We need a GPS and data unit for fleet vehicles that already carry a two-way radio. Dispatchers want to see where their vans are. The unit takes its position from an outside antenna, reads a few sensor wires and sends the lot to base as tones over the radio. The driver only needs three lamps: supply, data and GPS. The fitter needs one key to start programming. It should take no more than 5 N, and a sleeve brushing past mustn't set it off. Plan on 3,000 a year.

It goes in our standard U bracket: 140 mm between the cheeks, with two M4 x 8 screws through each cheek, 47.5 mm apart, into the unit. Keep it under 55 mm high, 120 mm deep with nothing plugged in, and 500 g. The cables exist already, so the rear needs two 9-pin male D-subs, a 15-pin high-density female D-sub, the radio's 15-way connector (three rows of five, 3.68 mm pitch) and an SMA antenna jack. The D-sub cable hoods are up to 33 mm wide. Supply is 10.8 to 15.6 V, nominally 13.6 V, and it should draw less than 0.3 A. Cabs run from -30 to 60 °C and are dusty; it needn't be watertight, but it mustn't rattle. People will lean on it, so allow 100 N on top. Plugs go in with up to 60 N, and someone will knock a D-sub hood: take 50 N downward, 45 mm behind the connector's face.

We assemble and test in-house. Around us we have the usual trade suppliers for machining, castings, extrusions, mouldings, sheet metal, plating and painting, circuit boards, printing, rubber and cut soft goods, plus the catalogue houses.

The designer's answer:

**What the bracket and the cables fix**

The bracket gives 140 mm between its cheeks and wants four M4 threads. The rear is the crowded face. Hoods 33 mm wide need D-subs at about 35 mm pitch, so three connectors with 30.8 mm flanges take 100.8 mm. On a rear wall 117 mm wide that leaves 16 mm, and the radio connector's body alone is 21 mm wide. The rear therefore has two tiers: D-subs above, radio connector and antenna jack below. With 12.5 mm and 13 mm bodies this fits a case 46 mm high.

The mechanical loads are 100 N on the roof, 60 N from a plug going in, and the knock on a hood. The knock has a long lever and is the worst for the connectors.

**A moulded top on a steel bottom**

An all-steel box is the obvious choice for a vehicle. A steel floor, rear wall and side flanges come to about 195 cm² of 1.5 mm sheet, or 230 g. A steel cover of 138 x 100 x 46 mm, even at 1 mm, adds about 293 cm² and another 230 g. With 27 g of bare board and 38 g of rear connectors that makes 525 g, over the limit.

Two plastic halves would be light, but the bracket screws would then clamp on plastic that creeps in a hot cab. So steel goes where the bracket and rear connectors pull, and a PC-ABS moulding makes the roof, front and sides. PC-ABS keeps its stiffness to a higher temperature than plain ABS.

Each side flange has two embossed bosses, 4 mm high. Their faces are 139 mm apart and the cabinet is 138 mm wide at its widest, so the bracket bears on steel. An M4 thread cut in 1.5 mm sheet has only 2.1 turns. A self-clinching nut inside each boss has 2.9 mm, or 4.1 turns.

The bosses show through arches in the cabinet's sides. An inner side wall closes the electronics off from each arch. A bracket screw may enter 8.45 mm before touching that wall, so an M4 x 8 is safe whatever the bracket's thickness.

**The board hangs from the roof**

A board on the chassis floor would be easy to reach. But the key sits in the cabinet and its switch on the board, so their spacing would depend on how the chassis settles against its screws and felt. The key can absorb only ±0.25 mm.

The 115 x 80 mm board therefore hangs under the roof, parts side down, on eight moulded bosses. A 2 mm peg in a 2.1 mm wide slot, 9.5 mm to one side of the key, sets the board fore and aft. The space below is left for the harness. Its leads are 150 mm long, so that the case can be opened: with the chassis 50 mm off, the antenna lead has the farthest to go, about 103 mm. They come wrapped in cloth tape against rattle and fold away in this space as the case closes. The model leaves out the folds.

**Holding the D-subs against a knock**

Screwing the D-subs to both rear wall and board would force any mismatch into their solder joints. Six 2.6 x 10 screws instead pass up through the connector bodies and the board into the roof bosses, with 5.4 mm in the plastic.

A knock would then lever the connector about the front edge of its body, only 3 mm ahead of the screws: 50 x 59.3 / 3 is about 990 N on two screws. So the rear wall has slots 6 mm high round the 4.8 mm jack posts. After about 0.5 mm the posts meet the steel, which carries 50 x 59.3 / 17.25, or 172 N, and at the shorter 9-pin connectors 50 x 57.5 / 15.45, or 186 N.

The shells stand through the wall, so the chassis cannot rise straight into place. It comes up 4.5 mm behind its seat, which clears the shells by 0.7 mm, and slides forward.

**A key behind an unbroken film**

A key cap standing through a hole leaves a gap for dust and something for a sleeve to catch. Instead, one milky polycarbonate film, 0.125 mm thick, covers the whole panel, with a dark mask on it that leaves three lamp windows and a white key spot. The panel is sunk, and at the key it lies about 2 mm behind the case front.

Behind the spot the film spans a dish 17 mm across and carries a small ABS key. After 0.05 mm the key's stem meets a 1 N tact switch that closes in 0.25 mm. I estimate 0.8 N for the film, so 1.8 N in all. The pocket allows 0.8 mm of stroke, to cover the scatter and a long-stroke switch.

The gap to the switch can be out by 0.25 mm either way, and the film stiffens quickly as it stretches. The key is therefore made with six stem lengths, 4.1 to 4.6 mm from the film in steps of 0.1 mm; the model shows the 4.3 mm one. Each unit gets the shortest that leaves a gap of no more than 0.05 mm. At worst the stem then lifts the film by 0.05 mm at rest.

Side-looking LEDs on the board's upper face are to light the windows; they and the circuit's other small parts aren't in the model yet. Shields under the roof, ending 0.3 mm above the board, keep their light apart.

**Dust, rattle and heat**

At 2.5 W over about 0.05 m² of surface, with 10 W/m²K, the case runs about 5 K above the cab. I therefore leave out vents; the regulators on the board run hotter than the case and are to be measured. Felt lines the joints between chassis and cabinet. Foam 3 mm thick is squeezed to 2.2 mm behind the D-sub wall, and two foam rings close round the radio connector.

**Making the pieces**

- **Cabinet:** injection moulded, parted at a ridge 20 mm up. The walls lean in by 3 to 6° both ways from it, so grained faces release. A slide forms the panel recess, lamp holes and key guide.
- **Chassis posts:** solid 6 mm posts would sink the roof, so they are cored to the top. The bore is 3.8 mm, then a 2.5 mm pilot from 31.5 mm up. That is why the case screws are 3 x 40: they thread near the roof.
- **Chassis:** galvanised steel, turret punched and embossed, folded, then painted. At 3,000 a year this needs no dedicated press tool, but it asks for one thickness and one bend radius.
- **Key:** a small two-plate mould with a straight pull and six cavities, one for each stem length.
- **Films, labels, felt and foam:** cut on steel-rule dies, with round corners and no window under 3 mm.
- **Board:** four-layer FR-4.
- **Bought:** connectors, caps, switch, leads, nuts and screws.

**Order of assembly**

1. Solder the connectors and switch to the board, lower it into the upturned cabinet and drive eight screws.
2. Add the D-sub cushion and the two long felt strips.
3. Press the nuts into the chassis and stick on its felt. Fit the radio connector, its foam and the antenna jack.
4. Plug in the leads, lower the chassis onto the upturned cabinet 4.5 mm behind its seat, slide it forward and drive four screws.
5. Measure from the panel's seat to the switch with a light dial gauge, drop in the key that suits and stick on the panel; the first press bonds film to key. Add labels and dust caps.

**Check against the brief**

- **Bracket:** met; 139 mm over the bosses, M4 threads 47.5 mm apart.
- **Height and depth:** met; 46 mm, and 105 mm over caps and jack.
- **Mass:** not shown yet; 450 g is a budget. Chassis, bare board and rear connectors make 295 g, which leaves 205 g below the limit for cabinet, circuit parts, leads and the rest. Add these up before release and weigh the first samples.
- **Supply:** 2.5 W at 13.6 V is 0.18 A, and at 10.8 V 0.23 A, against 0.3 A allowed; to be measured across the supply range.
- **Rear connectors and hoods:** met; 2 mm between 33 mm hoods.
- **100 N on top:** all of it over one post gives 100 / 16.9 mm², or 5.9 MPa, where PC-ABS yields at about 50 MPa at room temperature. The case screw's clamping comes on top and lasts, so its tightening torque must be worked out against creep at about 65 °C, the case's temperature in a 60 °C cab. Roof sag, worst at the label recess where the wall is 1.9 mm, and the floor's bending between posts and side flanges are to be tested.
- **60 N plugging and 50 N knock:** to be tested, mainly the solder legs during the 0.5 mm before the posts touch.
- **Key under 5 N:** met by estimate. With a single stem length and a 1.6 N switch I estimate 4.7 N at the far end of the scatter, but about 8 N if the switch also has its longest stroke. With the picked stem, the longest stroke the pocket allows for, 0.5 mm, moves the film 0.05 + 0.5, or 0.55 mm, as in the 4.7 N case. With the 1 N switch I therefore estimate 4.7 - 1.6 + 1, or 4.1 N; force and brushing are to be tested with these parts.
- **Brushing past:** the 1 N switch makes the key easier to set off, but the sunk, flush spot helps, and firmware still to be written will ask for a long press. To be tested.
- **Position, sensor wires, tones and lamps:** to be tested with the finished circuit and firmware.
- **-30 to 60 °C, dust and rattle:** to be tested.

The post cores are the mould's weak spot: 42.7 mm long on a 3.8 mm root, they may bend or run hot. The front wall reaches about 4.4 mm at the ridge and may show sink.

design.py (build123d, millimetres) builds the pieces and their assembly, and ends with product, the parts list, where each made piece names the folder of its shop programs. Its other words: bodies: what moves as one, the first standing still; joins: how the copies of a body hold; joints: a tree, each at 0 in the pose drawn; flexible: thin and springy; stops: copies that meet at the end of a range; followers: pushed along until they touch; cables: drawn only; order: each copy with the way it comes from, and how far; show: about six seconds of the product at work; stands: false if it is held, hung or bolted down; mounted: what a wall, door or bench holds; carries: the load of its use; yearly: how many are made in a year; spec: the ratings, loads, sizes and flows of such a product.

FILE: design.py
"""GPS receiver and data modem for a mobile radio: a moulded cabinet over a steel chassis, with the board under its roof."""
from functools import cache
from math import copysign, cos, radians, sin, tan

from build123d import *


# Cabinet, outside; the grain above and below the band is etched in the mould and not drawn
WIDTH, DEPTH, HEIGHT = 138, 100, 46
RIDGE, BAND, BAND_STEP = 20, 10, 0.25  # the smooth band reaches BAND above and below the ridge
LEANS = (4, 6, 3)  # sides, front and rear, both ways from the ridge
FRONT_R, REAR_R, CROWN_R, REAR_ROUND, FOOT_R = 4, 1.5, 8, 4, 1
ARCH_FRONT, ARCH_REAR, ARCH_FOOT, ARCH_TOP, ARCH_R = -36, 38.5, 41.5, 29.3, 7
LABEL_W, LABEL_D, LABEL_Y, LABEL_SINK = 57, 32, -21, 0.6
RECESS_R = 1.5  # the upper corners of the panel's recess

# Cabinet, inside
WALL, RIB, DRAFT = 2.5, 1.3, 0.5
ROOF = HEIGHT - WALL
PILOT_TOP = ROOF + 0.7
SIDE_WALL_X, SIDE_WALL_T, SIDE_WALL_Z = 60.2, 1.4, 2.3  # thickness at the free edge; it leaves room for bracket screws M4 x 8
POSTS = [(x, y) for x in (-56.5, 56.5) for y in (-37, 33)]
POST_D, POST_TIE, POST_BORE, POST_PILOT, POST_STEP = 6, 4, 3.8, 2.5, 31.5  # a stepped pin cores each post right up to the roof
CASE_SCREW = 40  # long enough to reach the pilot above the step
RIB_H, RIBS_Y, SHIELD_R = 2, (-24, 0, 22), 4
BOSS_D, BOSS_PILOT = 5.6, 2.1
PEG, PEG_D, PEG_SLOT = (31, -38), 2, (3.1, 2.1)  # sets the board, and so the switch, to the panel

# Front panel: an unbroken milky film, whose dark print is a thin mask that leaves the lamps and the key's spot free
PANEL_LEAN, PANEL_W, PANEL_H, PANEL_Z, PANEL_T, FILM_T = 10, 102, 22, 31.5, 0.05, 0.125
SEAT = Plane((0, -48.5, RIDGE), x_dir=(1, 0, 0), z_dir=(0, -cos(radians(PANEL_LEAN)), sin(radians(PANEL_LEAN))))
LAMP_X, LAMP_PITCH, LAMP_Z, LAMP_W, LAMP_H = -4.5, 20, 39.3, 3.8, 3
LAMPS = [LAMP_X + k * LAMP_PITCH for k in (-1, 0, 1)]
KEY_X, KEY_Z, KEY_SPOT = 40.5, 32.4, 4.3

# Key: its pad sticks to the back of the film, which flexes over a dish, carries it and returns it
DISH_D, DISH_DEPTH, KEY_PAD_D, KEY_PAD_H = 17, 0.75, 3.5, 0.25
KEY_FLANGE_D, KEY_FLANGE_T, KEY_FLAT, KEY_STEM_D, KEY_STEM, KEY_PLAY = 7.5, 1, 3, 3, 4.3, 0.3
KEY_GAP, KEY_SCATTER, SWITCH_TRAVEL = 0.05, 0.25, 0.25  # each unit's key is picked from stems of 4.1 to 4.6, to suit the scatter of cabinet and board
KEY_OVERTRAVEL = 0.25  # left at the far end of the scatter, for a switch with a long stroke
KEY_TRAVEL, KEY_BACK = KEY_GAP + SWITCH_TRAVEL, KEY_PAD_H + KEY_FLANGE_T
KEY_POCKET = KEY_BACK + KEY_TRAVEL + KEY_SCATTER + KEY_OVERTRAVEL  # its floor stops the flange under a hard push
KEY_Y = SEAT.origin.Y + (KEY_Z - RIDGE) * tan(radians(PANEL_LEAN))
KEY_FACE = Plane.XY.rotated((-PANEL_LEAN, 0, 0))  # the film's back, as the key sees it

# Labels: width, depth, x, y
LABEL_T, CUT_R = 0.2, 1  # CUT_R: the corners of all that is die-cut
NAMEPLATE, ID_STICKER, SERIAL_LABEL = (56, 19, 0, -27), (47, 11.4, 0, -11.4), (22, 5, -6.5, -33.5)

# Chassis
SHEET, BEND_R = 1.5, 1.5
FLANGE_X, FLANGE_Y, FLANGE_TOP, FLANGE_R = 65.5, (-35.5, 39), 32, 6
MOUNT_Y, MOUNT_Z, MOUNT_D, MOUNT_H = (-23, 24.5), 19.5, 11, 4
MOUNT_R, MOUNT_HOLE = 3, 5.4
MOUNTS = [Plane((side * FLANGE_X, y, MOUNT_Z), z_dir=(side, 0, 0)).location for side in (-1, 1) for y in MOUNT_Y]
FLOOR_X, FLOOR_FRONT = 62.5, -43.6
REAR_X, REAR_Y, REAR_TOP, EDGE_R = 58.5, 43.5, 42.5, 2  # REAR_Y is the rear wall's inner face
SLIP = 4.5  # the chassis rises this far behind its place, then slides forward over the D-subs
SINK_D, SINK_HOLE = 6, 3.8
DSUB_SLOT, DSUB_WINDOW = (32, 6), (21, 12)  # the D-subs are screwed to the roof; the slots catch their jack posts in a knock
RADIO_X, RADIO_Z, RADIO_W, RADIO_H, RADIO_PITCH = -30, 13, 21, 13, 3.68
WING_W, WING_GRIP = 6, 1.7  # the latch wings take the painted wall at its thickest
RADIO_CUTOUT, WING_CUTOUT, RADIO_R = (RADIO_W + 0.4, RADIO_H + 0.4), (RADIO_W + 5.4, WING_W + 0.4), 0.75
RADIO_PINS = [((k // 3 - 2) * RADIO_PITCH, (1 - k % 3) * RADIO_PITCH) for k in range(15)]  # pin 1 is on the keys' side: lower right, seen from behind
JACK_X, JACK_Z, JACK_D, JACK_HOLE, JACK_FLAT = 13, 12, 6.35, 6.5, 2.75  # SMA, 1/4-36, in a hole 6 across its flat

# Board and connectors
BOARD_W, BOARD_Y, BOARD_T, BOARD_TOP = 115, (-42, 38), 1.6, 38
BOARD_Z = BOARD_TOP - BOARD_T  # the parts' side, which faces down
NOTCH_W, NOTCH_D = 5, 10
DSUB_W, DSUB_H, DSUB_FIX, DSUB_FOOT, DSUB_SHELL = 30.8, 12.5, 25, 3, 6  # D-sub, shell size E
DSUB_PITCH, DSUB_Y, DSUB_Z = 35, REAR_Y - 2.2, BOARD_Z - DSUB_H / 2
PLUG_X, PLUG_SHELL, PLUG_HOLES = (-DSUB_PITCH, 0), (18.7, 9.2), 9.5  # 16.9 x 8.4 inside the rounded shell
SOCKET_X, SOCKET_SHELL, SOCKET_HOLES = DSUB_PITCH, (17.2, 7.9), 11.3  # 16.3 x 7.9 over the rounded shell
DSUB_X = (*PLUG_X, SOCKET_X)
REAR_SCREWS = [(x + side * DSUB_FIX / 2, DSUB_Y - back) for x, back in zip(DSUB_X, (PLUG_HOLES, PLUG_HOLES, SOCKET_HOLES)) for side in (-1, 1)]
FRONT_SCREWS = [(-48.8, -37), (48.8, -37)]
REAR_HOLE, FRONT_HOLE = 3.2, 3
GRIP = 0.08  # interference of the dust caps and the harness plug
HEADER_X, HEADER_Y, HEADER_PITCH, HEADER_H = -53, 10, 1.25, 4.7
COAX_X, COAX_Y, EARTH_X, EARTH_Y = 30, -31, 52, 21  # where the antenna and earth leads meet the board
SWITCH_Y, SWITCH_AXIS, SWITCH_PINS = KEY_Y + KEY_STEM + KEY_GAP, BOARD_Z - KEY_Z, 5.85  # SWITCH_Y is the plunger's tip

# Dust seals
FOAM, DSUB_CUSHION, CUSHION_WINDOW = 3, (107, 15.2), (28.8, 9.2, 4)
RADIO_FOAM, RADIO_CUSHION, HUG = 5, (38, 20), 1.5  # a cushion that clears the latch wings, and a collar that shuts it beyond them
RADIO_WINDOW, COLLAR_WINDOW = (WING_CUTOUT[0] + 1, RADIO_H - 2 * HUG), (RADIO_W - HUG, RADIO_H - 2 * HUG)
FELT, SIDE_FELT, SQUEEZE, STRIP_W = 3, 1, 0.6, 3  # both felts are squeezed by a fifth
LONG_STRIP, SIDE_STRIP, CORNER_STRIP = 2 * SIDE_WALL_X - SIDE_WALL_T, 82, REAR_TOP - STRIP_W - SHEET
SIDE_STRIP_X = POSTS[-1][0] + (POST_D + STRIP_W) / 2 + 0.3  # under the side wall, and clear of the posts as the chassis slides
LAND_Y = REAR_Y - FELT + SQUEEZE  # the cabinet's lands for the rear strips; the long one is stuck there, out of the D-subs' way

UP, DOWN = (Align.CENTER, Align.CENTER, Align.MIN), (Align.CENTER, Align.CENTER, Align.MAX)


def slope(angle):
    return tan(radians(angle))


def up_seat(z):
    """How far up the panel's leaning seat the height z lies."""
    return (z - RIDGE) / cos(radians(PANEL_LEAN))


def outline_at(z, inset=0.0, turned=0.0):
    """The cabinet's outline at height z, inset all round; turned is how far the rounded top edge has turned in."""
    side, front, rear = (abs(min(z, crown_z(0)) - RIDGE) * slope(lean) + inset for lean in LEANS)
    side, front, rear = side + turned, front + turned, rear + turned * REAR_ROUND / CROWN_R
    with BuildSketch(Plane.XY.offset(z)) as outline:
        with Locations((0, (front - rear) / 2)):
            Rectangle(WIDTH - 2 * side, DEPTH - front - rear)
        for corners, radius in zip(outline.vertices().group_by(Axis.Y), (FRONT_R, REAR_R)):
            fillet(corners, max(radius - inset, 1))
    return outline.sketch


def crown_z(wall, angle=LEANS[0]):
    return HEIGHT - CROWN_R + (CROWN_R - wall) * sin(radians(angle))


def crown(wall):
    """Outlines up the rounded top edge, wall inside the skin."""
    angles = [LEANS[0] + k * (90 - LEANS[0]) / 8 for k in range(9)]
    return [outline_at(crown_z(wall, a), BAND_STEP + wall, (CROWN_R - wall) * (cos(radians(LEANS[0])) - cos(radians(a)))) for a in angles]


@cache
def cabinet_skin():
    """The cabinet as a solid block, with the label recess."""
    with BuildPart() as skin:
        loft([outline_at(0, BAND_STEP), outline_at(RIDGE - BAND, BAND_STEP)], ruled=True)
        fillet(skin.edges().group_by(Axis.Z)[0], FOOT_R)
        loft([outline_at(RIDGE - BAND), outline_at(RIDGE), outline_at(RIDGE + BAND)], ruled=True)
        loft([outline_at(RIDGE + BAND, BAND_STEP), crown(0)[0]], ruled=True)
        loft(crown(0))
        with BuildSketch(Plane.XY.offset(HEIGHT - LABEL_SINK)):
            with Locations((0, LABEL_Y)):
                RectangleRounded(LABEL_W, LABEL_D, 1.5)
        extrude(amount=1, taper=-10, mode=Mode.SUBTRACT)
    return skin.part


def flatted(d, flat):
    """A circle with a flat toward +y, against turning."""
    with BuildSketch() as shape:
        Circle(d / 2)
        split(bisect_by=Plane.ZX.offset(flat), keep=Keep.BOTTOM)
    return shape.sketch


@cache
def cabinet_front(reach=10):
    """What the front slide forms, from the deepest feature outward."""
    start = Plane.XZ.offset(-BOARD_Y[0])
    with BuildPart() as front:
        with BuildSketch(start):  # lamp holes and key guide
            with Locations(*[(x, LAMP_Z) for x in LAMPS]):
                RectangleRounded(LAMP_W + 0.6, LAMP_H + 0.6, 1)
            with Locations((KEY_X, KEY_Z)):
                Circle((KEY_STEM_D + KEY_PLAY) / 2)
        extrude(amount=reach)
        add(cabinet_room(), mode=Mode.SUBTRACT)
        with BuildSketch(start) as key_pocket:
            with Locations((KEY_X, KEY_Z)):
                add(flatted(KEY_FLANGE_D + KEY_PLAY, KEY_FLAT + KEY_PLAY / 2))
                SlotOverall(KEY_FLANGE_D + 2, 2.5)  # room for the key's gate mark
        with BuildSketch(start) as dish:
            with Locations((KEY_X, PANEL_Z)):
                Circle(DISH_D / 2)
        with BuildSketch(start) as recess:
            with Locations((0, PANEL_Z)):
                Trapezoid(PANEL_W + 2, PANEL_H + 0.3, 89)
            fillet(recess.vertices().group_by(Axis.Y)[-1], RECESS_R)
        for outline, depth, taper in ((key_pocket, KEY_POCKET, 0), (dish, DISH_DEPTH, 0), (recess, 0, -1.5)):
            pocket = extrude(outline.sketch, amount=reach, taper=taper, mode=Mode.PRIVATE)
            add(pocket.split(SEAT.offset(-depth)))
    return front.part


@cache
def cabinet_room():
    """What the core forms: the room between walls, posts, bosses and ribs, the side arches and the rear opening."""
    rise = ROOF + 1 - SIDE_WALL_Z
    with BuildPart() as room:
        loft(crown(WALL))
        extrude(crown(WALL)[0], amount=-HEIGHT, taper=-2 * DRAFT)
        with BuildSketch(Plane.XZ.offset(-REAR_Y)):  # rear opening
            with Locations((0, REAR_TOP + 0.5)):
                Trapezoid(2 * SIDE_WALL_X, HEIGHT, 90 - DRAFT, align=(Align.CENTER, Align.MAX))
        extrude(amount=-10)
        with BuildSketch(Plane.YZ.offset(FLANGE_X - SHEET)) as arch:  # side arch
            Polygon((ARCH_FRONT - 0.5, -1), (ARCH_FOOT, -1), (ARCH_REAR, ARCH_TOP), (ARCH_FRONT, ARCH_TOP), align=None)
            fillet(arch.vertices().group_by(Axis.Y)[-1], ARCH_R)
        arches = extrude(amount=6)
        with BuildSketch(Plane.XY.offset(FLANGE_TOP + 0.7)):  # the flanges tuck behind the skirts
            with Locations((FLANGE_X - 1, (sum(FLANGE_Y) + SLIP) / 2)):
                Rectangle(2.8, FLANGE_Y[1] - FLANGE_Y[0] + SLIP + 1)
        tuck = extrude(amount=-FLANGE_TOP - 2, taper=-DRAFT)
        mirror([arches, tuck], Plane.YZ)
        with BuildSketch(SEAT.offset(-WALL)):  # wall behind the panel
            with Locations((0, up_seat(PANEL_Z) + 2)):
                Trapezoid(PANEL_W + 6, PANEL_H + 8, 91)
        extrude(amount=6, mode=Mode.SUBTRACT)
        with BuildSketch(Plane.XY.offset(KEY_Z - 5)):  # pad behind the key's pocket
            with Locations((KEY_X, BOARD_Y[0] - 0.6)):
                Rectangle(KEY_FLANGE_D + 4, 3, align=(Align.CENTER, Align.MAX))
        extrude(amount=ROOF - KEY_Z + 3, taper=-DRAFT, mode=Mode.SUBTRACT)
        with BuildSketch(Plane.XY.offset(SIDE_WALL_Z)):  # inner side walls, ties of the posts, and lands for the corner strips
            with GridLocations(2 * SIDE_WALL_X, 0, 2, 1):
                Rectangle(SIDE_WALL_T, DEPTH)
            with Locations(*[(x + copysign(2, x), y) for x, y in POSTS]):
                Rectangle(4, POST_TIE)
            with Locations(*[(side * (REAR_X - 0.9), LAND_Y - RIB / 2 - 0.15) for side in (-1, 1)]):
                Rectangle(4.5, RIB)
        extrude(amount=rise, taper=-DRAFT, mode=Mode.SUBTRACT)
        with BuildSketch(Plane.XY.offset(REAR_TOP - STRIP_W)):  # land for the rear strip
            with Locations((0, LAND_Y - RIB / 2)):
                Rectangle(2 * SIDE_WALL_X, RIB)
        extrude(amount=5, taper=-DRAFT, mode=Mode.SUBTRACT)
        with BuildSketch(Plane.XY.offset(SHEET)):  # posts for the chassis
            with Locations(*POSTS):
                Circle(POST_D / 2)
        extrude(amount=ROOF + 1 - SHEET, taper=-DRAFT, mode=Mode.SUBTRACT)
        with BuildSketch(Plane.XY.offset(BOARD_TOP)):  # bosses for the board
            with Locations(*REAR_SCREWS, *FRONT_SCREWS):
                Circle(BOSS_D / 2)
        extrude(amount=ROOF + 1 - BOARD_TOP, taper=-DRAFT, mode=Mode.SUBTRACT)
        with Locations((*PEG, BOARD_Z)):  # peg for the board, with its lead-in
            Cone(PEG_D / 2, PEG_D / 2 + 0.08, ROOF + 1 - BOARD_Z, align=UP, mode=Mode.SUBTRACT)
            Cone(PEG_D / 2 - 0.4, PEG_D / 2, 1, align=DOWN, mode=Mode.SUBTRACT)
        with BuildSketch(Plane.XY.offset(BOARD_TOP + 0.3)):  # shields between the lamps
            with Locations(*[(x, BOARD_Y[0] + 1) for x in LAMPS]):
                Circle(SHIELD_R + RIB)
                Circle(SHIELD_R, mode=Mode.SUBTRACT)
        extrude(amount=ROOF + 1 - BOARD_TOP, taper=-DRAFT, mode=Mode.SUBTRACT)
        with BuildSketch(Plane.XY.offset(ROOF - RIB_H)):  # roof ribs
            with Locations(*[(0, y) for y in RIBS_Y]):
                Rectangle(2 * SIDE_WALL_X, RIB)
            with Locations(*[(side * DSUB_PITCH, LAND_Y - RIB / 2) for side in (-1, 1)]):
                Rectangle(RIB, LAND_Y - BOARD_Y[0], align=(Align.CENTER, Align.MAX))
        extrude(amount=RIB_H + 0.5, mode=Mode.SUBTRACT)
        for d, start, end in ((POST_BORE, SHEET, POST_STEP), (POST_PILOT, POST_STEP, PILOT_TOP)):  # holes for thread-forming screws
            with Locations(*[(x, y, start) for x, y in POSTS]):
                Cone(d / 2, d / 2 - (end - start) * slope(DRAFT), end - start, align=UP)
        with Locations(*[(x, y, BOARD_TOP) for x, y in REAR_SCREWS + FRONT_SCREWS]):
            Cylinder(BOSS_PILOT / 2, PILOT_TOP - BOARD_TOP, align=UP)
    return room.part


def make_cabinet():
    with BuildPart() as cabinet:
        add(cabinet_skin())
        add(cabinet_room(), mode=Mode.SUBTRACT)
        add(cabinet_front(), mode=Mode.SUBTRACT)
    return cabinet.part


def make_chassis():
    outer = BEND_R + SHEET
    with BuildPart() as chassis:
        with BuildSketch(Plane.XZ.offset(-FLANGE_Y[0])):  # floor and side flanges
            RectangleRounded(2 * FLANGE_X, 2 * HEIGHT, outer, align=(Align.CENTER, Align.MIN))
            with Locations((0, SHEET)):
                RectangleRounded(2 * (FLANGE_X - SHEET), 2 * HEIGHT, BEND_R, align=(Align.CENTER, Align.MIN), mode=Mode.SUBTRACT)
            Rectangle(WIDTH, 2 * FLANGE_TOP, mode=Mode.INTERSECT)
        extrude(amount=FLANGE_Y[0] - FLANGE_Y[1])
        fillet(chassis.edges().filter_by(Axis.X).group_by(Axis.Z)[-1], FLANGE_R)
        with BuildSketch() as floor:
            with Locations((0, FLOOR_FRONT)):
                Rectangle(2 * FLOOR_X, -FLOOR_FRONT, align=(Align.CENTER, Align.MIN))
            fillet(floor.vertices().group_by(Axis.Y)[0], EDGE_R)
        extrude(amount=SHEET)
        with BuildSketch(Plane.YZ) as wall:  # rear wall
            Polygon((0, 0), (REAR_Y + SHEET, 0), (REAR_Y + SHEET, REAR_TOP), (REAR_Y, REAR_TOP), (REAR_Y, SHEET), (0, SHEET), align=None)
            fillet(wall.vertices().sort_by_distance((REAR_Y + SHEET, 0, 0))[0], outer)
            fillet(wall.vertices().sort_by_distance((REAR_Y, SHEET, 0))[0], BEND_R)
        extrude(amount=REAR_X, both=True)
        fillet(chassis.edges().filter_by(Axis.Y).group_by(Axis.Z)[-1], EDGE_R)
        with BuildSketch(Plane.XZ.offset(-REAR_Y)):
            with Locations(*[(x, DSUB_Z) for x in DSUB_X]):
                SlotOverall(*DSUB_SLOT)
                RectangleRounded(*DSUB_WINDOW, EDGE_R)
            with Locations((RADIO_X, RADIO_Z)):
                RectangleRounded(*RADIO_CUTOUT, RADIO_R)
                RectangleRounded(*WING_CUTOUT, RADIO_R)
            with Locations((JACK_X, JACK_Z)):
                add(flatted(JACK_HOLE, JACK_FLAT))
        extrude(amount=-SHEET, mode=Mode.SUBTRACT)
        with Locations(*MOUNTS):
            Cylinder(MOUNT_D / 2 + MOUNT_H, SHEET, align=DOWN, mode=Mode.SUBTRACT)
            add(mount_boss())
        with Locations(*[Plane((x, y, 0), z_dir=(0, 0, -1)) for x, y in POSTS]):
            CounterSinkHole(SINK_HOLE / 2, SINK_D / 2, SHEET, 90)
    return chassis.part


def mount_boss():
    """An emboss with the hole for a self-clinching nut."""
    hole, top, foot = MOUNT_HOLE / 2, MOUNT_D / 2, MOUNT_D / 2 + MOUNT_H
    with BuildPart() as boss:
        with BuildSketch(Plane.XZ) as section:
            Polygon((hole, MOUNT_H - SHEET), (top, MOUNT_H - SHEET), (foot, -SHEET), (foot, 0), (top, MOUNT_H), (hole, MOUNT_H), align=None)
            fillet(section.vertices().group_by(Axis.Y)[-1].sort_by(Axis.X)[-1], MOUNT_R)
        revolve(axis=Axis.Z)
    return boss.part


def make_front_panel():
    with BuildPart() as panel:
        with BuildSketch():
            with Locations((0, up_seat(PANEL_Z))):
                RectangleRounded(PANEL_W, PANEL_H, CUT_R)
            with Locations(*[(x, up_seat(LAMP_Z)) for x in LAMPS]):
                RectangleRounded(LAMP_W, LAMP_H, CUT_R, mode=Mode.SUBTRACT)
            with Locations((KEY_X, up_seat(KEY_Z))):
                Circle(KEY_SPOT / 2, mode=Mode.SUBTRACT)
        extrude(amount=PANEL_T)
    return panel.part


def die_cut(length, width, thickness):
    with BuildPart() as piece:
        with BuildSketch():
            RectangleRounded(length, width, CUT_R)
        extrude(amount=thickness)
    return piece.part


def make_lamp_film():
    return die_cut(PANEL_W, PANEL_H, FILM_T)


def make_nameplate():
    return die_cut(*NAMEPLATE[:2], LABEL_T)


def make_id_sticker():
    return die_cut(*ID_STICKER[:2], LABEL_T)


def make_serial_label():
    return die_cut(*SERIAL_LABEL[:2], LABEL_T)


def make_long_strip():
    return die_cut(LONG_STRIP, STRIP_W, FELT)


def make_side_strip():
    return die_cut(SIDE_STRIP, STRIP_W, SIDE_FELT)


def make_corner_strip():
    return die_cut(CORNER_STRIP, STRIP_W, FELT)


def make_dsub_cushion():
    with BuildPart() as cushion:
        with BuildSketch():
            RectangleRounded(*DSUB_CUSHION, CUT_R)
            with Locations(*[(x, 0) for x in DSUB_X]):
                RectangleRounded(*CUSHION_WINDOW, mode=Mode.SUBTRACT)
        extrude(amount=FOAM)
    return cushion.part


def make_radio_cushion(window=RADIO_WINDOW):
    with BuildPart() as cushion:
        with BuildSketch():
            RectangleRounded(*RADIO_CUSHION, CUT_R)
            RectangleRounded(*window, CUT_R, mode=Mode.SUBTRACT)
        extrude(amount=RADIO_FOAM)
    return cushion.part


def make_radio_collar():
    return make_radio_cushion(COLLAR_WINDOW)


def make_key_top():
    middle = KEY_BACK - KEY_FLANGE_T / 2
    with BuildPart() as key:
        extrude(flatted(KEY_FLANGE_D, KEY_FLAT), amount=3, both=True)
        split(bisect_by=KEY_FACE.offset(-KEY_BACK))
        split(bisect_by=KEY_FACE.offset(-KEY_PAD_H), keep=Keep.BOTTOM)
        with Locations((0, 0, -middle)):
            Cylinder(KEY_PAD_D / 2, 3, align=UP)
            Cylinder(KEY_STEM_D / 2, KEY_STEM - middle, align=DOWN)
        split(bisect_by=KEY_FACE, keep=Keep.BOTTOM)
        fillet(key.faces().sort_by(Axis.Z)[0].edges(), 0.3)
    return key.part

def board_outline():
    with BuildSketch() as outline:
        with Locations((0, sum(BOARD_Y) / 2)):
            Rectangle(BOARD_W, BOARD_Y[1] - BOARD_Y[0] - 2 * NOTCH_D)
            Rectangle(BOARD_W - 2 * NOTCH_W, BOARD_Y[1] - BOARD_Y[0])
        fillet(outline.vertices(), 1)
    return outline.sketch


def make_control_board():
    """Drawn with the parts' side up; it hangs in the cabinet turned over about y."""
    with BuildPart() as board:
        with BuildSketch():
            add(board_outline())
            for screws, hole in ((REAR_SCREWS, REAR_HOLE), (FRONT_SCREWS, FRONT_HOLE)):
                with Locations(*[(-x, y) for x, y in screws]):
                    Circle(hole / 2, mode=Mode.SUBTRACT)
            with Locations((-PEG[0], PEG[1])):
                SlotOverall(*PEG_SLOT, mode=Mode.SUBTRACT)
        extrude(amount=BOARD_T)
    return board.part

# Bought parts. Those on the rear wall face +z, with +y toward the floor.
def d_shape(width, height):
    with BuildSketch() as shape:
        Trapezoid(width, height, 80, rotation=180)
        fillet(shape.vertices(), height / 3.5)
    return shape.sketch


def dsub(shell, holes_back, contacts, male):
    with BuildPart() as connector:
        Box(DSUB_W, DSUB_H, 4.5, align=DOWN)
        Box(18, DSUB_H, holes_back + 3, align=DOWN)
        with Locations((0, (DSUB_FOOT - DSUB_H) / 2)):
            Box(DSUB_W, DSUB_FOOT, holes_back + 3, align=DOWN)
        with BuildSketch(Plane.XZ):
            with Locations((0, -holes_back)), GridLocations(DSUB_FIX, 0, 2, 1):
                Circle(REAR_HOLE / 2)
        extrude(amount=DSUB_H, mode=Mode.SUBTRACT)
        with BuildSketch():  # 4-40 jack posts
            with GridLocations(DSUB_FIX, 0, 2, 1):
                RegularPolygon(2.4, 6, major_radius=False)
                Circle(1.4, mode=Mode.SUBTRACT)
        extrude(amount=DSUB_SHELL - 0.2)
        with BuildSketch():
            add(d_shape(*shell))
            if male:
                offset(amount=-0.4, mode=Mode.SUBTRACT)
            with Locations(*contacts):
                Circle(0.5, mode=Mode.ADD if male else Mode.SUBTRACT)
        extrude(amount=DSUB_SHELL)
    return connector.part


def make_dsub_plug():
    return dsub(PLUG_SHELL, PLUG_HOLES, [(k * 2.77 / 2, -1.42 if k % 2 else 1.42) for k in range(-4, 5)], True)


def make_dsub_socket():
    return dsub(SOCKET_SHELL, SOCKET_HOLES, [((k + (0.25 if row else -0.25)) * 2.29, row * 1.98) for row in (-1, 0, 1) for k in range(-2, 3)], False)


def dust_cap(shell):
    with BuildPart() as cap:
        with BuildSketch(Plane.XY.offset(0.8)):
            offset(d_shape(*shell), 0.8)
        extrude(amount=-5)
        with BuildSketch():
            offset(d_shape(*shell), -GRIP / 2)
        extrude(amount=-5, mode=Mode.SUBTRACT)
        with BuildSketch(Plane.YZ):  # pull tab, with a bead at its end
            Rectangle(1.2, 7, align=(Align.CENTER, Align.MIN))
            with Locations((0, 6.6)):
                Circle(1.1)
        extrude(amount=5, both=True)
    return cap.part


def make_radio_connector():
    edge = WING_CUTOUT[0] / 2
    with BuildPart() as connector:
        with BuildSketch(Plane.XY.offset(-10)):
            RectangleRounded(RADIO_W, RADIO_H, 0.8)
        extrude(amount=21)
        with Locations((0, 0, 11)):
            Box(RADIO_W - 1.6, RADIO_H - 1.6, 8, align=DOWN, mode=Mode.SUBTRACT)
        with Locations(*[(x, y, 3) for x, y in RADIO_PINS]):
            Cylinder(0.8, 6, align=UP)
        with Locations((0, RADIO_H / 2 - 1.1, 3)), GridLocations(3 * RADIO_PITCH, 0, 2, 1):  # keys on one side: the plug goes in one way only
            Box(1.2, 1.4, 8, align=UP)
        with BuildSketch(Plane.XZ):  # latch wings, which take the wall between barb and shoulder
            Polygon((RADIO_W / 2, -8), (edge + 0.5, 0), (edge - 0.1, 0), (edge - 0.1, WING_GRIP), (edge + 1.5, WING_GRIP), (edge + 1.5, WING_GRIP + 3),
                    (edge - 1.1, WING_GRIP + 3), (edge - 1.1, -1), (RADIO_W / 2, -5.5), align=None)
            mirror(about=Plane.YZ)
        extrude(amount=WING_W / 2, both=True)
    return connector.part


def make_antenna_jack():
    with BuildPart() as jack:
        with BuildSketch():
            RegularPolygon(4, 6, major_radius=False)
        extrude(amount=-2)
        Cylinder(2, 10, align=DOWN)
        with BuildSketch():
            add(flatted(JACK_D, JACK_FLAT - 0.1), rotation=180)
        extrude(amount=12)
        with Locations((0, 0, 12)):
            CounterBoreHole(0.5, 2.3, 1.9, 5)
    return jack.part


def jack_ring(kind):
    """The earth lug, washers and nut on the antenna jack."""
    with BuildPart() as ring:
        with BuildSketch():
            if kind == "nut":
                RegularPolygon(4, 6, major_radius=False)
            else:
                Circle(5)
            if kind == "lug":
                with Locations((7, 0)):
                    SlotOverall(10, 3.5)
            if kind == "toothed":
                with PolarLocations(3.4, 8):
                    Rectangle(1.4, 1, mode=Mode.SUBTRACT)
            Circle((JACK_D if kind == "nut" else JACK_HOLE) / 2, mode=Mode.SUBTRACT)
        extrude(amount=2 if kind == "nut" else 0.5)
    return ring.part


def make_header():
    with BuildPart() as header:
        Box(4.2, 14 * HEADER_PITCH + 3, HEADER_H, align=DOWN)
        with Locations((0, 0, -1.2)):
            Box(3.2, 14 * HEADER_PITCH + 2, HEADER_H, align=DOWN, mode=Mode.SUBTRACT)
    return header.part


def make_harness_plug():
    with BuildPart() as plug:
        Box(3.2 + GRIP, 14 * HEADER_PITCH + 2 + GRIP, 4.5, align=DOWN)
    return plug.part


def make_switch():
    """Right-angle tact switch, 6 x 6; the origin is the plunger's tip."""
    with BuildPart() as switch:
        with Locations((0, 3.3, SWITCH_AXIS)):
            Box(7.4, 5.7, 7.2, align=(Align.CENTER, Align.MIN, Align.MAX))
        with BuildSketch(Plane.XZ):
            Circle(1.8)
        extrude(amount=-5 - SWITCH_TRAVEL, mode=Mode.SUBTRACT)
    return switch.part


def make_switch_plunger():
    with BuildPart() as plunger:
        with BuildSketch(Plane.XZ):
            Circle(1.75)
        extrude(amount=-5)
    return plunger.part


def make_clinch_nut():
    with BuildPart() as nut:
        Cylinder(3.95, 2, align=UP)
        Cylinder(MOUNT_HOLE / 2, 0.9, align=DOWN)
        Hole(2)
    return nut.part


def screw(d, length, countersunk=False):
    """Thread-forming screw with a cross recess."""
    head = [(d / 2, -d / 2), (d, 0), (0, 0)] if countersunk else [(d / 2, 0), (2.45, 0), (2.45, 1.25), (1.65, 2.15), (0, 2.15)]
    with BuildPart() as piece:
        with BuildSketch(Plane.XZ):
            Polygon((0, -length), (d / 4, -length), (d / 2, 1.5 - length), *head, align=None)
        revolve(axis=Axis.Z)
        with BuildSketch(Plane.XY.offset(head[-1][1])):
            Rectangle(2.8, 0.7)
            Rectangle(0.7, 2.8)
        extrude(amount=-1.2, mode=Mode.SUBTRACT)
    return piece.part


def rear(x, y, z):
    return Pos(x, y, z) * Rot(-90, 0, 0)


def label(sizes, layer=0):
    return Pos(*sizes[2:], HEIGHT - LABEL_SINK + layer * LABEL_T)


OVER = Rot(0, 180, 0)
KEY_AT, SWITCH_AT = Pos(KEY_X, KEY_Y, KEY_Z) * Rot(90, 0, 0), Pos(KEY_X, SWITCH_Y, KEY_Z)
OUTSIDE = REAR_Y + SHEET

if __name__ == "__main__":
    plug, plug_cap, nut = make_dsub_plug(), dust_cap(PLUG_SHELL), make_clinch_nut()
    long_strip, side_strip, corner_strip = make_long_strip(), make_side_strip(), make_corner_strip()
    long_screw, short_screw, case_screw = screw(2.6, 10), screw(2.6, 7), screw(3, CASE_SCREW, True)
    assembly = Compound(children=[
        Location() * make_cabinet(),  # Cabinet-1
        Location() * make_chassis(),  # Chassis-1
        *[at * Pos(0, 0, MOUNT_H - SHEET) * OVER * nut for at in MOUNTS],  # Clinch nut
        SEAT * Pos(0, 0, FILM_T) * make_front_panel(),  # Front panel-1
        SEAT * Pos(0, up_seat(PANEL_Z)) * make_lamp_film(),  # Lamp film-1
        KEY_AT * make_key_top(),  # Key top-1
        label(NAMEPLATE) * make_nameplate(),  # Nameplate-1
        label(ID_STICKER) * make_id_sticker(),  # ID sticker-1
        label(SERIAL_LABEL, 1) * make_serial_label(),  # Serial label-1
        Pos(0, 0, BOARD_TOP) * OVER * make_control_board(),  # Control board-1
        *[rear(x, DSUB_Y, DSUB_Z) * plug for x in PLUG_X],  # D-sub plug
        rear(SOCKET_X, DSUB_Y, DSUB_Z) * make_dsub_socket(),  # D-sub socket-1
        *[rear(x, DSUB_Y + DSUB_SHELL, DSUB_Z) * plug_cap for x in PLUG_X],  # Plug cap
        rear(SOCKET_X, DSUB_Y + DSUB_SHELL, DSUB_Z) * dust_cap(SOCKET_SHELL),  # Socket cap-1
        SWITCH_AT * make_switch(),  # Tact switch-1
        SWITCH_AT * make_switch_plunger(),  # Switch plunger-1
        Pos(HEADER_X, HEADER_Y, BOARD_Z) * make_header(),  # Header-1
        Pos(HEADER_X, HEADER_Y, BOARD_Z - 1.2) * make_harness_plug(),  # Harness plug-1
        rear(RADIO_X, REAR_Y, RADIO_Z) * make_radio_connector(),  # Radio connector-1
        rear(JACK_X, REAR_Y - 0.5, JACK_Z) * make_antenna_jack(),  # Antenna jack-1
        rear(JACK_X, REAR_Y - 0.5, JACK_Z) * jack_ring("lug"),  # Earth lug-1
        rear(JACK_X, OUTSIDE, JACK_Z) * jack_ring("flat"),  # Jack washer-1
        rear(JACK_X, OUTSIDE + 0.5, JACK_Z) * jack_ring("toothed"),  # Lock washer-1
        rear(JACK_X, OUTSIDE + 1, JACK_Z) * jack_ring("nut"),  # Jack nut-1
        rear(0, DSUB_Y, DSUB_Z) * make_dsub_cushion(),  # D-sub cushion-1
        rear(RADIO_X, REAR_Y - RADIO_FOAM, RADIO_Z) * make_radio_cushion(),  # Radio cushion-1
        rear(RADIO_X, REAR_Y - 2 * RADIO_FOAM, RADIO_Z) * make_radio_collar(),  # Radio collar-1
        rear(0, LAND_Y, REAR_TOP - STRIP_W / 2) * long_strip,  # Long strip-1
        rear(0, FLOOR_FRONT + SQUEEZE - FELT, STRIP_W / 2) * long_strip,  # Long strip-2
        *[Pos(side * SIDE_STRIP_X, FLANGE_Y[1] - SIDE_STRIP / 2, SHEET) * Rot(0, 0, 90) * side_strip for side in (-1, 1)],  # Side strip
        *[rear(side * (REAR_X - STRIP_W / 2), REAR_Y - FELT, SHEET + CORNER_STRIP / 2) * Rot(0, 0, 90) * corner_strip for side in (-1, 1)],  # Corner strip
        *[Pos(x, y, BOARD_Z - DSUB_FOOT) * OVER * long_screw for x, y in REAR_SCREWS],  # D-sub screw
        *[Pos(x, y, BOARD_Z) * OVER * short_screw for x, y in FRONT_SCREWS],  # Board screw
        *[Pos(x, y, 0) * OVER * case_screw for x, y in POSTS],  # Chassis screw
    ])


def copies(name, count):
    return [f"{name}-{k + 1}" for k in range(count)]


def put(names, way, travel=20):
    return {"put": names, "from": way, "travel": travel}


def wire(start, way, end, d, finish):
    """A lead from the rear wall up to the board."""
    return {"d": d, "finish": finish, "through": [["case", start, way], ["case", end, [0, 0, 1]]]}


BELOW, ABOVE, BEHIND, AHEAD = [0, 0, -1], [0, 0, 1], [0, 1, 0], [0, -1, 0]
LONG_STRIPS, STRIPS = copies("Long strip", 2), copies("Side strip", 2) + copies("Corner strip", 2)
DSUBS, CAPS = [*copies("D-sub plug", 2), "D-sub socket-1"], [*copies("Plug cap", 2), "Socket cap-1"]
NUTS = copies("Clinch nut", 4)
JACK_THREAD = {"d": JACK_D, "pitch": 0.706}

product = {
    "name": "Vehicle GPS receiver and data modem",
    "yearly": 3000,
    "pieces": {
        "Cabinet": {"folder": "cabinet", "material": "PC-ABS", "finish": "#4a4a4c plastic"},
        "Chassis": {"folder": "chassis", "material": "galvanised steel DX51D", "finish": "#444446 paint"},
        "Front panel": {"folder": "front_panel", "material": "PC", "finish": "#545456 plastic", "flexible": True},
        "Lamp film": {"folder": "lamp_film", "material": "PC", "finish": "translucent white plastic", "flexible": True},
        "Key top": {"folder": "key_top", "material": "ABS", "finish": "white plastic"},
        "Nameplate": {"folder": "nameplate", "material": "PET", "finish": "#c8c8c8 plastic"},
        "ID sticker": {"folder": "id_sticker", "material": "PET", "finish": "white plastic"},
        "Serial label": {"folder": "serial_label", "material": "PET", "finish": "#e6e6e6 plastic"},
        "Control board": {"folder": "control_board", "material": "FR4", "finish": "green plastic"},
        "D-sub cushion": {"folder": "dsub_cushion", "material": "foam", "finish": "black foam"},
        "Radio cushion": {"folder": "radio_cushion", "material": "foam", "finish": "black foam"},
        "Radio collar": {"folder": "radio_collar", "material": "foam", "finish": "black foam"},
        "Long strip": {"folder": "long_strip", "material": "felt", "finish": "black felt"},
        "Side strip": {"folder": "side_strip", "material": "felt", "finish": "black felt"},
        "Corner strip": {"folder": "corner_strip", "material": "felt", "finish": "black felt"},
        "D-sub plug": {"bought": "D-sub plug DE-9, right angle, with jack posts", "finish": "nickel", "material": "PBT-GF30", "grams": 9},
        "D-sub socket": {"bought": "D-sub socket DE-15, right angle, with jack posts", "finish": "nickel", "material": "PBT-GF30", "grams": 10},
        "Plug cap": {"bought": "dust cap with pull tab for a D-sub plug, shell E", "finish": "black plastic", "material": "LDPE", "grams": 0.4},
        "Socket cap": {"bought": "dust cap with pull tab for a D-sub socket, shell E", "finish": "black plastic", "material": "LDPE", "grams": 0.4},
        "Tact switch": {"bought": "tact switch 6 x 6, right angle, 1 N, 12 V 50 mA", "finish": "zinc steel", "material": "PA6", "grams": 0.5},
        "Switch plunger": {"bought": "tact switch 6 x 6, right angle, 1 N, 12 V 50 mA", "finish": "black plastic", "material": "PA6", "grams": 0.1},
        "Header": {"bought": "board header, 15-way, pitch 1.25, 1 A", "finish": "ivory plastic", "material": "PA6", "grams": 0.5},
        "Harness plug": {"bought": "crimp housing, 15-way, pitch 1.25, 1 A", "finish": "ivory plastic", "material": "PA6", "grams": 0.4},
        "Radio connector": {"bought": "panel connector 3 x 5, pitch 3.68, polarised, with latch wings", "finish": "white plastic", "material": "PA6", "grams": 6},
        "Antenna jack": {"bought": "SMA bulkhead jack with 150 mm coaxial lead to a U.FL plug", "finish": "brass", "material": "brass C360", "grams": 4,
                         "threads": [{"male": True, **JACK_THREAD, "from": [0, 0, 0.5], "to": [0, 0, 12]}]},
        "Earth lug": {"bought": "ring terminal 6.5", "finish": "tin", "material": "brass C260", "grams": 0.3},
        "Jack washer": {"bought": "flat washer 6.5 x 10 x 0.5", "finish": "brass", "material": "brass C260", "grams": 0.2},
        "Lock washer": {"bought": "toothed lock washer 6.5 x 10", "finish": "brass", "material": "phosphor bronze", "grams": 0.2},
        "Jack nut": {"bought": "hexagon nut 1/4-36", "finish": "brass", "material": "brass C360", "grams": 0.4,
                     "threads": [{"male": False, **JACK_THREAD, "from": [0, 0, 0], "to": [0, 0, 2]}]},
        "Clinch nut": {"bought": "CLINCH M4", "finish": "blackened steel"},
        "D-sub screw": {"bought": "TAPPING 2.6x10"},
        "Board screw": {"bought": "TAPPING 2.6x7"},
        "Chassis screw": {"bought": "countersunk thread-forming screw 3 x 40", "finish": "blackened steel", "material": "bolt steel 23MnB4", "grams": 1.7,
                          "threads": [{"male": True, "d": 3, "pitch": -1.35, "from": [0, 0, -1.5], "to": [0, 0, -CASE_SCREW]}]},
    },
    "bodies": {"case": [], "key": ["Key top-1"], "plunger": ["Switch plunger-1"]},
    "joins": [
        *[[name, "Cabinet-1", "glue"] for name in ("Lamp film-1", "Nameplate-1", "ID sticker-1", *LONG_STRIPS)],
        ["Front panel-1", "Lamp film-1", "glue"], ["Serial label-1", "Nameplate-1", "glue"], ["Radio collar-1", "Radio cushion-1", "glue"],
        *[[name, "Control board-1", "solder"] for name in DSUBS + ["Tact switch-1", "Header-1"]],
        *[[name, "Chassis-1", "glue"] for name in STRIPS + ["Radio cushion-1"]],
        *[[name, "Chassis-1", "press"] for name in NUTS],
        *[["D-sub cushion-1", name, "glue"] for name in DSUBS],
        *[[cap, name, "press"] for cap, name in zip(CAPS, DSUBS)],  # the caps are pulled off by hand for use
        ["Harness plug-1", "Header-1", "press"], ["Radio connector-1", "Chassis-1", "snap"],
    ],
    "joints": [
        {"name": "key", "type": "slide", "on": "case", "moves": "key", "at": KEY_AT.position, "axis": BEHIND, "range": [0, KEY_TRAVEL]},
        {"name": "plunger", "type": "slide", "on": "case", "moves": "plunger", "at": SWITCH_AT.position, "axis": BEHIND, "range": [0, SWITCH_TRAVEL]},
    ],
    "followers": [{"joint": "plunger", "between": ["Switch plunger-1", "Key top-1"], "toward": -1}],  # the film adds about 0.8 N to the dome's force
    "stops": [{"joint": "key", "at": 0, "between": ["Key top-1", "Lamp film-1"]},
              {"joint": "plunger", "at": SWITCH_TRAVEL, "between": ["Switch plunger-1", "Tact switch-1"]}],
    "cables": [  # each is 150 long; their slack for opening the case, and the board plugs of the antenna and earth leads, are not drawn
        *[wire([RADIO_X + x, REAR_Y - 10, RADIO_Z - y], AHEAD, [HEADER_X, HEADER_Y + ({2: 3, 3: 2}.get(k, k) - 7) * HEADER_PITCH, BOARD_Z - 5.7], 0.9,
               "white plastic" if k else "black plastic") for k, (x, y) in enumerate(RADIO_PINS)],  # wires 3 and 4 cross
        wire([JACK_X, REAR_Y - 10.5, JACK_Z], AHEAD, [COAX_X, COAX_Y, BOARD_Z], 1.4, "grey plastic"),
        wire([JACK_X + 10, REAR_Y - 0.5, JACK_Z], AHEAD, [EARTH_X, EARTH_Y, BOARD_Z], 1.2, "black plastic"),
    ],
    "order": [
        {"group": "board", "steps": [{"put": ["Control board-1"]}, put(DSUBS + ["Header-1"], BELOW), put(["Tact switch-1", "Switch plunger-1"], BELOW)]},
        {"group": "chassis", "steps": [
            {"put": ["Chassis-1"]}, put(NUTS[:2], [1, 0, 0]), put(NUTS[2:], [-1, 0, 0]),
            put(copies("Side strip", 2), ABOVE, 50), put(copies("Corner strip", 2), AHEAD),
            put(["Radio connector-1"], BEHIND), put(["Radio cushion-1", "Earth lug-1"], AHEAD), put(["Radio collar-1", "Antenna jack-1"], AHEAD),
            put(["Jack washer-1"], BEHIND), put(["Lock washer-1"], BEHIND), put(["Jack nut-1"], BEHIND)]},
        {"group": "panel", "steps": [{"put": ["Lamp film-1"]}, put(["Front panel-1"], SEAT.z_dir)]},
        {"put": ["Cabinet-1"]}, put(["@board"], BELOW, 50), put(copies("D-sub screw", 6) + copies("Board screw", 2), BELOW, 50),
        put(["D-sub cushion-1"], BEHIND), put(["Long strip-1"], BEHIND), {"put": ["Long strip-2"], "path": [[0, 1, 0], [0, 0, -20]]},
        put(["Harness plug-1"], BELOW, 50),  # it hangs on the chassis by its wires, and the other two leads are plugged in with it
        {"put": ["@chassis"], "path": [[0, SLIP, 0], [0, 0, -50]]}, put(copies("Chassis screw", 4), BELOW, 50),
        put(["Key top-1"], AHEAD), put(["@panel"], AHEAD),  # the first press sticks the film to the key
        put(["Nameplate-1", "ID sticker-1"], ABOVE), put(["Serial label-1"], ABOVE), put(CAPS, BEHIND),
    ],
    "show": [{"light": True, "seconds": 1}, {"move": {"key": KEY_TRAVEL}, "seconds": 0.7}, {"light": False, "seconds": 1},
             {"light": True, "seconds": 1}, {"move": {"key": 0}, "seconds": 0.7}, {"light": True, "seconds": 1.5}],
    "stands": False, "mounted": NUTS,  # bolted into the vehicle's U bracket, an accessory
    "carries": [{"on": ["Cabinet-1"], "newtons": 100}],
    "spec": {"size": [140, 105, 46], "grams": 450, "volts": 13.6, "watts": 2.5, "use": "vehicle", "celsius": [-30, 60], "ambient": 60,
             "mates": [[name, "M4"] for name in NUTS],
             "loads": [{"on": name, "newtons": 60, "way": AHEAD} for name in ("Radio connector-1", "D-sub socket-1")]  # plugging in
             + [{"on": "D-sub socket-1", "newtons": 50, "way": BELOW, "at": [SOCKET_X, DSUB_Y + 45, DSUB_Z]}]},  # a knock on a plug's hood
}
